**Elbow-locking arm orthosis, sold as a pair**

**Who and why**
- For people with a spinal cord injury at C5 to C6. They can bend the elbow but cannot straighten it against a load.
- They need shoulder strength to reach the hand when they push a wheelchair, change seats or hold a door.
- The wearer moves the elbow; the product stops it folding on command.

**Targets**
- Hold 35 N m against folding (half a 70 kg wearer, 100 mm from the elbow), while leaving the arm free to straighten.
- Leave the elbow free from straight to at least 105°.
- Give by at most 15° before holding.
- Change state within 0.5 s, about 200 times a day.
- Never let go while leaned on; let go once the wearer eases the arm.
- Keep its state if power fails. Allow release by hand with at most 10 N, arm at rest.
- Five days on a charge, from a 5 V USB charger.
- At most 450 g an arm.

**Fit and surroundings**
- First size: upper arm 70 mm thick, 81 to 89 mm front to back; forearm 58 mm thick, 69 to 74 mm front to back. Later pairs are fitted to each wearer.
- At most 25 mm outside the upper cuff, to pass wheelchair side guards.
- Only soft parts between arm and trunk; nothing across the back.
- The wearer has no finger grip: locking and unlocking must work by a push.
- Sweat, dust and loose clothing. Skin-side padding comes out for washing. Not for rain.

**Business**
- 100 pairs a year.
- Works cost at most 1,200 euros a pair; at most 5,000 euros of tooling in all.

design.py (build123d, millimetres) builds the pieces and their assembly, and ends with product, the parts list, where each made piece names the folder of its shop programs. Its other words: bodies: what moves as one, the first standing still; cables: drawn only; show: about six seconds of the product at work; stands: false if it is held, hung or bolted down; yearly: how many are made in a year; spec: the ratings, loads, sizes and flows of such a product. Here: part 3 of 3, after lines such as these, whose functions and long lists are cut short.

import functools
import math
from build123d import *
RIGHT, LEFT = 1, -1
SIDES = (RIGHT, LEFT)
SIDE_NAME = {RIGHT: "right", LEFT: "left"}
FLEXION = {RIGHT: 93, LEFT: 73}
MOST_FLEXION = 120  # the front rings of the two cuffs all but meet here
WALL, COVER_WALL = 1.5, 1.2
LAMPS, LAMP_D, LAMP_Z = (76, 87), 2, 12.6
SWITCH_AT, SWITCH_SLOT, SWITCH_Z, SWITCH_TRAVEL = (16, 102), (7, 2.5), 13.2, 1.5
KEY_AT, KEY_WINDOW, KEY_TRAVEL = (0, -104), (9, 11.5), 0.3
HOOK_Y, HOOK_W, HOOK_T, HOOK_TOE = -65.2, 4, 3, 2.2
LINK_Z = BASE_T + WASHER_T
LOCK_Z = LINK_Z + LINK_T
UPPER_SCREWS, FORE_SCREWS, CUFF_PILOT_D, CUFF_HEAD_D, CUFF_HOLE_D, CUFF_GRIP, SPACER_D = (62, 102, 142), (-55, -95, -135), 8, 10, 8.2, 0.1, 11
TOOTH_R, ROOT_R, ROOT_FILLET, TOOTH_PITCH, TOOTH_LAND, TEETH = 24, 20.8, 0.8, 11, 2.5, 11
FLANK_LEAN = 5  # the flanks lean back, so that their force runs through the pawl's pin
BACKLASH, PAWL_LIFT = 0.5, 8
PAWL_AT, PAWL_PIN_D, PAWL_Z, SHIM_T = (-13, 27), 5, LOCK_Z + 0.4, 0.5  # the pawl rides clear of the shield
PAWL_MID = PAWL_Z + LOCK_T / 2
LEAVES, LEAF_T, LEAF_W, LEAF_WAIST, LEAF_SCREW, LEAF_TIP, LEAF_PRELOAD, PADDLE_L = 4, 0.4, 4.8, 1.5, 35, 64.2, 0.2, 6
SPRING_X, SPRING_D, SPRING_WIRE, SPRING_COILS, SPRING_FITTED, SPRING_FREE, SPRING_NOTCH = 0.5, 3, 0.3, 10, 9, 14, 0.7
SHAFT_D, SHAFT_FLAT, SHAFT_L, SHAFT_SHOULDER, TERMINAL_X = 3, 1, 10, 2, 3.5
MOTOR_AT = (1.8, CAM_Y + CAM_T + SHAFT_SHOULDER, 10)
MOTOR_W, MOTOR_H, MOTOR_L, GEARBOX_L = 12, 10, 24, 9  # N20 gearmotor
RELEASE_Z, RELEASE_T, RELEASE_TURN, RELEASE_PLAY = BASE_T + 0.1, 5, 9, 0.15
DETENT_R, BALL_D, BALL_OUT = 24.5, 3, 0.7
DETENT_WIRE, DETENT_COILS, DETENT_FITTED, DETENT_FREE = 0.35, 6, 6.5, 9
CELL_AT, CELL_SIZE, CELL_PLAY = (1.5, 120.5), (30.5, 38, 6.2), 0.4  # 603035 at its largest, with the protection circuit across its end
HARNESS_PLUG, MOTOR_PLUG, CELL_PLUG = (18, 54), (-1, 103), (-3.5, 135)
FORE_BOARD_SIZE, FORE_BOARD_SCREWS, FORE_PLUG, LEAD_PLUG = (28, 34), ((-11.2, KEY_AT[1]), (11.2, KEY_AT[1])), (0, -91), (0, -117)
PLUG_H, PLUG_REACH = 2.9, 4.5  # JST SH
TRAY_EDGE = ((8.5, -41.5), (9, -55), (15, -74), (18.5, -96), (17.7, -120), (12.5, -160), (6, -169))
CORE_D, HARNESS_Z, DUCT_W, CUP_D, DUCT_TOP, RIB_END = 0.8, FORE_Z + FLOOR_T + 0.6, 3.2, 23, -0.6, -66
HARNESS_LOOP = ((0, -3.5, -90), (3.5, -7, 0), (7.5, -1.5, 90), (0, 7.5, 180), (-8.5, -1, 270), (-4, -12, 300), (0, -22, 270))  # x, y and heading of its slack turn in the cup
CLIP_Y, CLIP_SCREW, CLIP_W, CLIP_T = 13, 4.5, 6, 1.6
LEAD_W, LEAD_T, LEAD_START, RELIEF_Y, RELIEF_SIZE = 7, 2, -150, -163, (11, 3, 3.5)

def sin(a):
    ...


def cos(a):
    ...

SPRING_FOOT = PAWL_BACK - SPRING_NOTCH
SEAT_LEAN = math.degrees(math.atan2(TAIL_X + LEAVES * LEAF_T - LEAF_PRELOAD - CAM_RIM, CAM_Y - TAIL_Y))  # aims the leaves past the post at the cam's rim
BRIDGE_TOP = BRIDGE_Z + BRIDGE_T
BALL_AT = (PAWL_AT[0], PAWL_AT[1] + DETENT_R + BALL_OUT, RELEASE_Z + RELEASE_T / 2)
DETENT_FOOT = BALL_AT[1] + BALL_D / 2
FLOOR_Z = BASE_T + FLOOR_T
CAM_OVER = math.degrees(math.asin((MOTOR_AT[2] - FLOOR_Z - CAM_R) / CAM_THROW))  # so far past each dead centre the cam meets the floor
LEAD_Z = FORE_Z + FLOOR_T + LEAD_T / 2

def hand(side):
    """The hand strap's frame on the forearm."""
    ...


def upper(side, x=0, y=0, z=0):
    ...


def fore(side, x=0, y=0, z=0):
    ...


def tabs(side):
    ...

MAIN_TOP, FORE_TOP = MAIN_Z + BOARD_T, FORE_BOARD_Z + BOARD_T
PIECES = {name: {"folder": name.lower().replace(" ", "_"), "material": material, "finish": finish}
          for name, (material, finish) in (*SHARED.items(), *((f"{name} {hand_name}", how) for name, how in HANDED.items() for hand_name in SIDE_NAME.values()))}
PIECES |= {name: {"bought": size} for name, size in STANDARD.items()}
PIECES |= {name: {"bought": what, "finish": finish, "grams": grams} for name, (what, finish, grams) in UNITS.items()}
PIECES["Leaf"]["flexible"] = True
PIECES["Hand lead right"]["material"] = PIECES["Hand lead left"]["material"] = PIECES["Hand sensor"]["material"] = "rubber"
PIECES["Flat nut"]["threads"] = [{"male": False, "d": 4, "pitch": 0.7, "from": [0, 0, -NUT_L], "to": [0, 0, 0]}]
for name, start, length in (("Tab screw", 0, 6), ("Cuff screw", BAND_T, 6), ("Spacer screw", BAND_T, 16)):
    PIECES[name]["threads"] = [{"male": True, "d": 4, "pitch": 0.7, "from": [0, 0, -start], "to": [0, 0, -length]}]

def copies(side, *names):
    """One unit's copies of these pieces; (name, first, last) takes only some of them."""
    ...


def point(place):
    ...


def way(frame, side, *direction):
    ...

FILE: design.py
def unit(side):
    """One arm's bodies, joins, joints, drive, cables and order of assembly."""
    arm, some = SIDE_NAME[side], functools.partial(copies, side)
    one = lambda name, k=1: some((name, k, k))[0]
    forearm, out, inward = f"{arm} forearm", way(upper, side, 0, 0, 1), way(upper, side, 0, 0, -1)
    put = lambda names, coming=out, travel=30: {"put": names, "from": coming, "travel": travel}
    group = lambda name, steps, coming=out, travel=30: [{"group": f"{arm} {name}", "steps": steps}, put([f"@{arm} {name}"], coming, travel)]
    threaded = lambda names: {"put": names, "in_place": "threaded"}

    def cable(across, finish, *stations):
        return {"d": across, "finish": finish, "through": [["frame" if frame is upper else forearm, point(frame(side, *at)), way(frame, side, *heading)] for frame, at, heading in stations]}

    def cuff_steps(name, half):
        """Band and nuts into the shell from inside; each tab is threaded through its ring, slipped over a nut and screwed down."""
        steps = [put(some(f"{name} shell")) if (side, half) == (LEFT, 0) else {"put": some(f"{name} shell")}, put(some(f"{name} band"), inward, 40)]
        for k in range(4 * half + 1, 4 * half + 5):
            normal = Plane(tabs(side)[k - 1]).z_dir
            steps += [put([one("Flat nut", k)], list(-normal), 8), *group(f"tab {k}", [{"put": [one("Ring", k)]}, threaded([one("Tab", k)])], list(normal), 15),
                      put([one("Tab screw", k)], list(normal), 15)]
        return steps

    bodies = {
        forearm: some("Link", "Ratchet", "Bush", "Dowel", "Ratchet screw", "Shield", "Cuff spacer", "Spacer screw", "Forearm tray", "Forearm cover", "Forearm board", "Key switch",
                      "Forearm shell", "Forearm band", "Forearm liner", "Forearm strap", "Wrist strap", "Hand strap", "Hook patch", "Thumb branch", "Hand sensor", "Hand lead", ("Tab", 5, 8), ("Ring", 5, 8),
                      ("Tab screw", 5, 8), ("Flat nut", 5, 8), ("Two-way plug", 2, 2), ("Three-way plug", 3, 3), ("Tapping screw", 5, 6), ("Cover screw", 4, 4)),
        f"{arm} cam": some("Gearmotor shaft", "Cam", ("Magnet", 1, 1)), f"{arm} pawl": some("Pawl", "Pawl dowel", "Leaf", "Leaf screw", ("Magnet", 2, 2)),
        f"{arm} release": some("Release button"), f"{arm} ball": some("Detent ball"), f"{arm} slider": some("Power slider", "Switch cap"), f"{arm} key": some("Key")}

    join = lambda how, piece, *others: [[other, one(piece), how] for other in some(*others)]
    joins = [*join("press", "Base plate", "Pivot", "Pawl pin", "Cuff nut"), *join("press", "Link", "Bush", "Dowel"), *join("press", "Ratchet", "Bush"),
             *join("glue", "Ratchet", "Shield"), *join("press", "Cam", "Gearmotor shaft", ("Magnet", 1, 1)), *join("clamp", "Motor clamp", "Gearmotor"),
             *join("press", "Pawl", "Pawl dowel"), *join("glue", "Pawl", ("Magnet", 2, 2)),
             *join("press", "Upper shell", ("Flat nut", 1, 4)), *join("press", "Forearm shell", ("Flat nut", 5, 8)), *join("press", "Forearm tray", "Hand lead"),
             *join("press", "Carrier", "Insert"),  # set in hot
             *join("glue", "Carrier", "Cell"),  # on a strip of removable tape
             *join("glue", "Upper shell", "Upper liner"), *join("glue", "Forearm shell", "Forearm liner"),  # on stuck-on hook pads, and peeled off to wash
             *join("solder", "Main board", "Charging socket", "Power switch", ("Two-way plug", 1, 1), ("Three-way plug", 1, 2)),
             *join("solder", "Forearm board", "Key switch", ("Two-way plug", 2, 2), ("Three-way plug", 3, 3)),
             *join("sew", "Thumb branch", "Hand strap", "Hand sensor"), *join("sew", "Hand strap", "Hook patch"),
             # Each end of a strap passes round a ring's bar and closes on its own hook-and-loop face
             *(j for k, name in enumerate(("Shoulder strap", "Biceps strap", "Forearm strap", "Wrist strap")) for j in join("tie", name, ("Ring", 2 * k + 1, 2 * k + 2)))]

    folding = way(upper, side, 0, 0, side)
    joints = [
        {"name": f"{arm} elbow", "type": "hinge", "on": "frame", "moves": forearm, "at": point(upper(side, z=LOCK_Z)), "axis": folding,
         "range": [-FLEXION[side], MOST_FLEXION - FLEXION[side]], "holds_by": "hand", "after": {f"{SIDE_NAME[-side]} elbow": -FLEXION[-side]}},
        {"name": f"{arm} lock cam", "type": "hinge", "on": "frame", "moves": f"{arm} cam", "at": point(upper(side, *MOTOR_AT)), "axis": way(upper, side, 0, side, 0),
         "range": [-CAM_OVER, 180 + CAM_OVER]},
        {"name": f"{arm} pawl", "type": "hinge", "on": "frame", "moves": f"{arm} pawl", "at": point(upper(side, *PAWL_AT, PAWL_MID)), "axis": folding, "range": [-PAWL_LIFT, 1]},
        {"name": f"{arm} release", "type": "hinge", "on": "frame", "moves": f"{arm} release", "at": point(upper(side, *PAWL_AT, BALL_AT[2])), "axis": folding,
         "range": [0, RELEASE_TURN], "holds_by": some("Detent ball", "Release button")},
        {"name": f"{arm} detent", "type": "slide", "on": "frame", "moves": f"{arm} ball", "at": point(upper(side, *BALL_AT)),
         "axis": way(upper, side, 0, 1, 0), "range": [0, BALL_D / 2 - BALL_OUT]},
        {"name": f"{arm} power", "type": "slide", "on": "frame", "moves": f"{arm} slider", "at": point(upper(side, *SWITCH_AT, LAMP_Z)),
         "axis": way(upper, side, 0, 1, 0), "range": [0, SWITCH_TRAVEL], "holds_by": some("Power switch", "Power slider")},
        {"name": f"{arm} key", "type": "slide", "on": forearm, "moves": f"{arm} key", "at": point(fore(side, *KEY_AT, FORE_TOP + 3)),
         "axis": inward, "range": [0, KEY_TRAVEL], "holds_by": some("Key switch", "Key")}]
    stops = [{"joint": f"{arm} elbow", "at": at - FLEXION[side], "between": [one("Link"), one("Post", k)]} for k, at in ((1, 0), (2, MOST_FLEXION))]
    stops += [{"joint": f"{arm} lock cam", "at": at, "between": some("Cam", "Carrier")} for at in (-CAM_OVER, 180 + CAM_OVER)]
    stops += [{"joint": f"{arm} release", "at": at, "between": some("Release button", ("Post", 4, 4))} for at in (0, RELEASE_TURN)]

    up, down, wire_z = (0, 1, 0), (0, -1, 0), MAIN_TOP + PLUG_H / 2
    cell_end, cell_z, on_bridge = CELL_AT[1] + CELL_SIZE[1] / 2, FLOOR_Z + CELL_SIZE[2] / 2, BRIDGE_TOP + CORE_D / 2
    cables = [cable(CORE_D, colour, (upper, (CELL_PLUG[0] + k, cell_end, cell_z), up), (upper, (CELL_PLUG[0] + k, cell_end + 3, (cell_z + wire_z) / 2), (0, 0, 1)),
                    (upper, (CELL_PLUG[0] + k, CELL_PLUG[1] + PLUG_REACH, wire_z), down))
              for k, colour in ((side, "red plastic"), (0, "black plastic"), (-side, "yellow plastic"))]
    cables += [cable(CORE_D, colour, (upper, (MOTOR_AT[0] + k * TERMINAL_X, MOTOR_AT[1] + MOTOR_L + 1.5, MOTOR_AT[2] + 1), (-0.3 * k, 0.4, 1)),
                     (upper, ((MOTOR_AT[0] + MOTOR_PLUG[0]) / 2 + 2 * k, MOTOR_PLUG[1] - 2 * PLUG_REACH, wire_z), (-0.5 * k - 0.3, 1, 0)), (upper, (MOTOR_PLUG[0] + k / 2, MOTOR_PLUG[1] - PLUG_REACH, wire_z), up))
               for k, colour in ((-1, "red plastic"), (1, "black plastic"))]
    # The harness: three PTFE-insulated cores of 0.05 mm strands, pin to like pin. Between the clip and the tray's slot they run free for 100 mm,
    # down the pivot and once round the cup, and are laid with the elbow half bent. They turn over on their way to the forearm board.
    for k, colour in ((-side * CORE_D, "red plastic"), (0, "white plastic"), (side * CORE_D, "black plastic")):
        loop = [(fore, (x - k * sin(a), y + k * cos(a), HARNESS_Z), (cos(a), sin(a), 0)) for x, y, a in HARNESS_LOOP]
        on_edge = [(fore, (x, y, HARNESS_Z + CORE_D + k), down) for x, y in ((0, TRAY_EDGE[0][1] + 1), (0, TRAY_EDGE[0][1] - WALL), (6.4, FORE_SCREWS[0]), (6.4, RIB_END))]
        cables += [cable(CORE_D, colour, (upper, (HARNESS_PLUG[0] + k, HARNESS_PLUG[1] - PLUG_REACH, wire_z), down), (upper, (17.5 + k, 37, on_bridge + 0.5), (-0.4, -1, 0)),
                         (upper, (8 + k, 26 - k, on_bridge + 0.3), (-1, -0.8, 0)), (upper, (k, CLIP_Y + CLIP_W / 2, on_bridge), down), (upper, (k, 4.5, on_bridge), down),
                         (upper, (k, 0, on_bridge - 4.5), (0, 0, -1)), (fore, (k, 0, HARNESS_Z + 3.5), (0, 0, -1)), *loop, *on_edge,
                         (fore, (11.5, k - 73, LINK_Z + 2), (0, -0.3, 1)), (fore, (6, k - 78, FORE_TOP + 1), (-1, -0.5, 0)), (fore, (-k, FORE_PLUG[1] + PLUG_REACH, FORE_TOP + PLUG_H / 2), down))]
    cables += [cable(CORE_D, colour, (fore, (k, LEAD_START, LEAD_Z), up), (fore, (8 + k, -142 - k / 2, 0), (1, 0.6, 0.3)), (fore, (11.5 + k, -137, 6), (0, 0.4, 1)),
                     (fore, (6 + k, -131 + k, FORE_TOP + PLUG_H / 2), (-1, 0.8, 0)), (fore, (k, LEAD_PLUG[1] - PLUG_REACH, FORE_TOP + PLUG_H / 2), up))
               for k, colour in ((-0.5, "white plastic"), (0.5, "black plastic"))]

    off_seat, to_elbow = way(upper, side, cos(SEAT_LEAN), sin(SEAT_LEAN), 0), way(upper, side, 0, -1, 0)
    base = [{"put": some("Base plate")}, put(some("Pivot")), put(some("Cuff nut", "Post")), put(some("Post screw"), inward), put(some("Release button")), put(some("Pawl pin"))]
    hinge = [{"put": some("Link")}, put(some("Dowel")), put(some("Ratchet")), put(some("Bush")), put(some("Ratchet screw")), put(some("Shield"), inward)]
    carrier = [{"put": some("Carrier")}, put(some("Insert")), put(some("Pawl spring", "Detent spring"), to_elbow, 12), put(some("Detent ball"), to_elbow, 5)]
    lock = [{"put": some("Pawl")}, put(some("Pawl dowel"), inward), put([one("Magnet", 2)], way(upper, side, cos(FLANK_LEAN), -sin(FLANK_LEAN), 0), 5),
            *(put([leaf], off_seat, 20) for leaf in some("Leaf")), put(some("Leaf screw"), off_seat, 20)]
    cam = [{"put": some("Cam")}, put([one("Magnet")], way(upper, side, 0, 1, 0), 8)]
    motor = [{"put": some("Gearmotor", "Gearmotor shaft")}, *group("cam and magnet", cam, to_elbow, 12)]
    main_board = [{"put": some("Main board")}, put(some(("Two-way plug", 1, 1), ("Three-way plug", 1, 2))), put(some("Power switch", "Power slider")), put(some("Charging socket"), inward)]
    fore_board = [{"put": some("Forearm board")}, put(some(("Two-way plug", 2, 2), ("Three-way plug", 3, 3))), put(some("Key switch", "Key"))]
    # The detent's ball and the pawl's spring are held back with a blade while carrier and pawl go on. Lead and hand strap are laid and wrapped, not threaded
    steps = [*cuff_steps("Upper", 0), *group("base", base), put(some("Cuff screw"), inward, 15), *group("carrier", carrier), put(some("Carrier screw")),
             put([one("Thrust washer")]), *group("hinge", hinge), put([one("Thrust washer", 2)]), *group("lock", lock), put(some("Pawl shim")),
             *group("motor", motor), put(some("Motor clamp")), put(some(("Tapping screw", 1, 2))), put(some("Cell")), *group("main board", main_board),
             put(some(("Tapping screw", 3, 4))), put(some("Bridge")), put(some("Bridge screw")), put(some("Harness clip")), put(some("Clip screw")),
             *group("forearm cuff", [*cuff_steps("Forearm", 1), put(some("Forearm tray")), put(some("Cuff spacer"))], inward), put(some("Spacer screw"), inward, 20),
             *group("forearm board", fore_board), put(some(("Tapping screw", 5, 6))),
             threaded(some("Hand lead", "Hand sensor")), threaded(some("Thumb branch")), threaded(some("Hand strap")), threaded(some("Hook patch")),
             *group("cover", [{"put": some("Upper cover")}, put(some("Switch cap"), way(upper, side, -1, 0, 0), 8)]),
             {"put": some("Forearm cover"), "path": [way(fore, side, 0, -HOOK_TOE - 0.1, 0), way(fore, side, 0, 0, 30)]}, put(some("Cover screw")),
             put(some("Upper liner"), inward, 60), put(some("Forearm liner"), inward, 60), threaded(some("Shoulder strap", "Biceps strap", "Forearm strap", "Wrist strap"))]

    return {"bodies": bodies, "joins": joins, "joints": joints, "stops": stops, "cables": cables, "order": steps,
            "followers": [{"joint": f"{arm} pawl", "between": [one("Leaf", LEAVES), one("Cam")], "toward": -1},
                          {"joint": f"{arm} detent", "between": some("Detent ball", "Release button"), "toward": -1}],
            "bends": [[one("Leaf", LEAVES), one("Cam")]],
            "springs": [{"copy": one(name), "from": ["frame", point(upper(side, x, foot + fitted, z))], "to": [f"{arm} {body}", point(upper(side, x, foot, z))]}
                        for name, body, x, foot, fitted, z in (("Pawl spring", "pawl", SPRING_X, SPRING_FOOT, SPRING_FITTED, PAWL_MID),
                                                               ("Detent spring", "ball", BALL_AT[0], DETENT_FOOT, DETENT_FITTED, BALL_AT[2]))],
            "drives": [{"joint": f"{arm} lock cam", "by": some("Gearmotor", "Gearmotor shaft"), "rated": 0.02, "peak": 0.075, "speed": 540}],
            "tools": [{"on": one("Hand strap"), "at": point(fore(side) * hand(side)), "payload_kg": 11}],  # the push of the wearer's hand that the lock bears; the strap carries none of it
            "mounted": some("Upper shell")}  # strapped to the wearer's upper arm


right, left = unit(RIGHT), unit(LEFT)
LOCKED_FLEXION = FLEXION[RIGHT] - 6 * TOOTH_PITCH

product = {
    "name": "Elbow-locking arm orthosis, pair",
    "yearly": 100,
    "pieces": PIECES,
    "bodies": {"frame": [], **right["bodies"], **left["bodies"]},
    **{word: right[word] + left[word] for word in ("joins", "joints", "stops", "followers", "bends", "springs", "drives", "tools", "order", "mounted")},
    "stands": False,  # it is worn
    # Each arm's supply is its cell, 3.7 V and 1.2 A at most, on three leads (plus, minus, thermistor) to BT1 of the main board, and
    # through a resettable fuse of 0.75 A. USB gives 5 V to the BQ21040, which charges the cell at 270 mA. The power switch works a
    # MOSFET that feeds the one rail, VCC, and so cuts the drive; the lock then keeps its state, and the release button lifts the pawl.
    # Gear motor, 0.08 A running and 0.45 A stalled on a full cell: DRV8837, two leads to J3, and a shunt to input PA7. Once the sensors
    # show the stroke nearly done, the cam creeps onto its stop at a quarter of the voltage, and the rise in current ends the stroke.
    # Magnetic switch of the cam: on the main board, input PB0. Hall sensor of the pawl: on the main board, fed from PA3, input PA2.
    # The green lamp shows what the pawl does, and blinks while it disagrees with the cam. A cell that runs low frees the lock.
    # Pad switch (hand lead to J2 of the forearm board) and key: input PA1, by the three-core harness through the pivot to J4.
    "cables": right["cables"] + left["cables"],
    "show": [{"move": {"right elbow": 25, "left elbow": -50}, "seconds": 1.2},
             {"move": {f"{SIDE_NAME[s]} elbow": LOCKED_FLEXION - FLEXION[s] for s in SIDES}, "seconds": 1.3},
             {"move": {"right key": KEY_TRAVEL, "left key": KEY_TRAVEL}, "seconds": 0.2},
             {"move": {"right key": 0, "left key": 0, "right lock cam": 180, "left lock cam": 180}, "seconds": 0.4},
             {"move": {"right key": KEY_TRAVEL, "left key": KEY_TRAVEL}, "seconds": 0.6},
             {"move": {"right key": 0, "left key": 0, "right lock cam": 0, "left lock cam": 0}, "seconds": 0.4},
             {"move": {"right elbow": 25, "left elbow": -30}, "seconds": 1.1},
             {"move": {"left elbow": 20}, "seconds": 0.6},
             {"move": {"right elbow": 0, "left elbow": 0}, "seconds": 0.5}],
    "spec": {"grams": 900, "volts": 3.7, "run_hours": 120, "loads": [{"joint": f"{arm} elbow", "newton_metres": 35} for arm in SIDE_NAME.values()]},
}
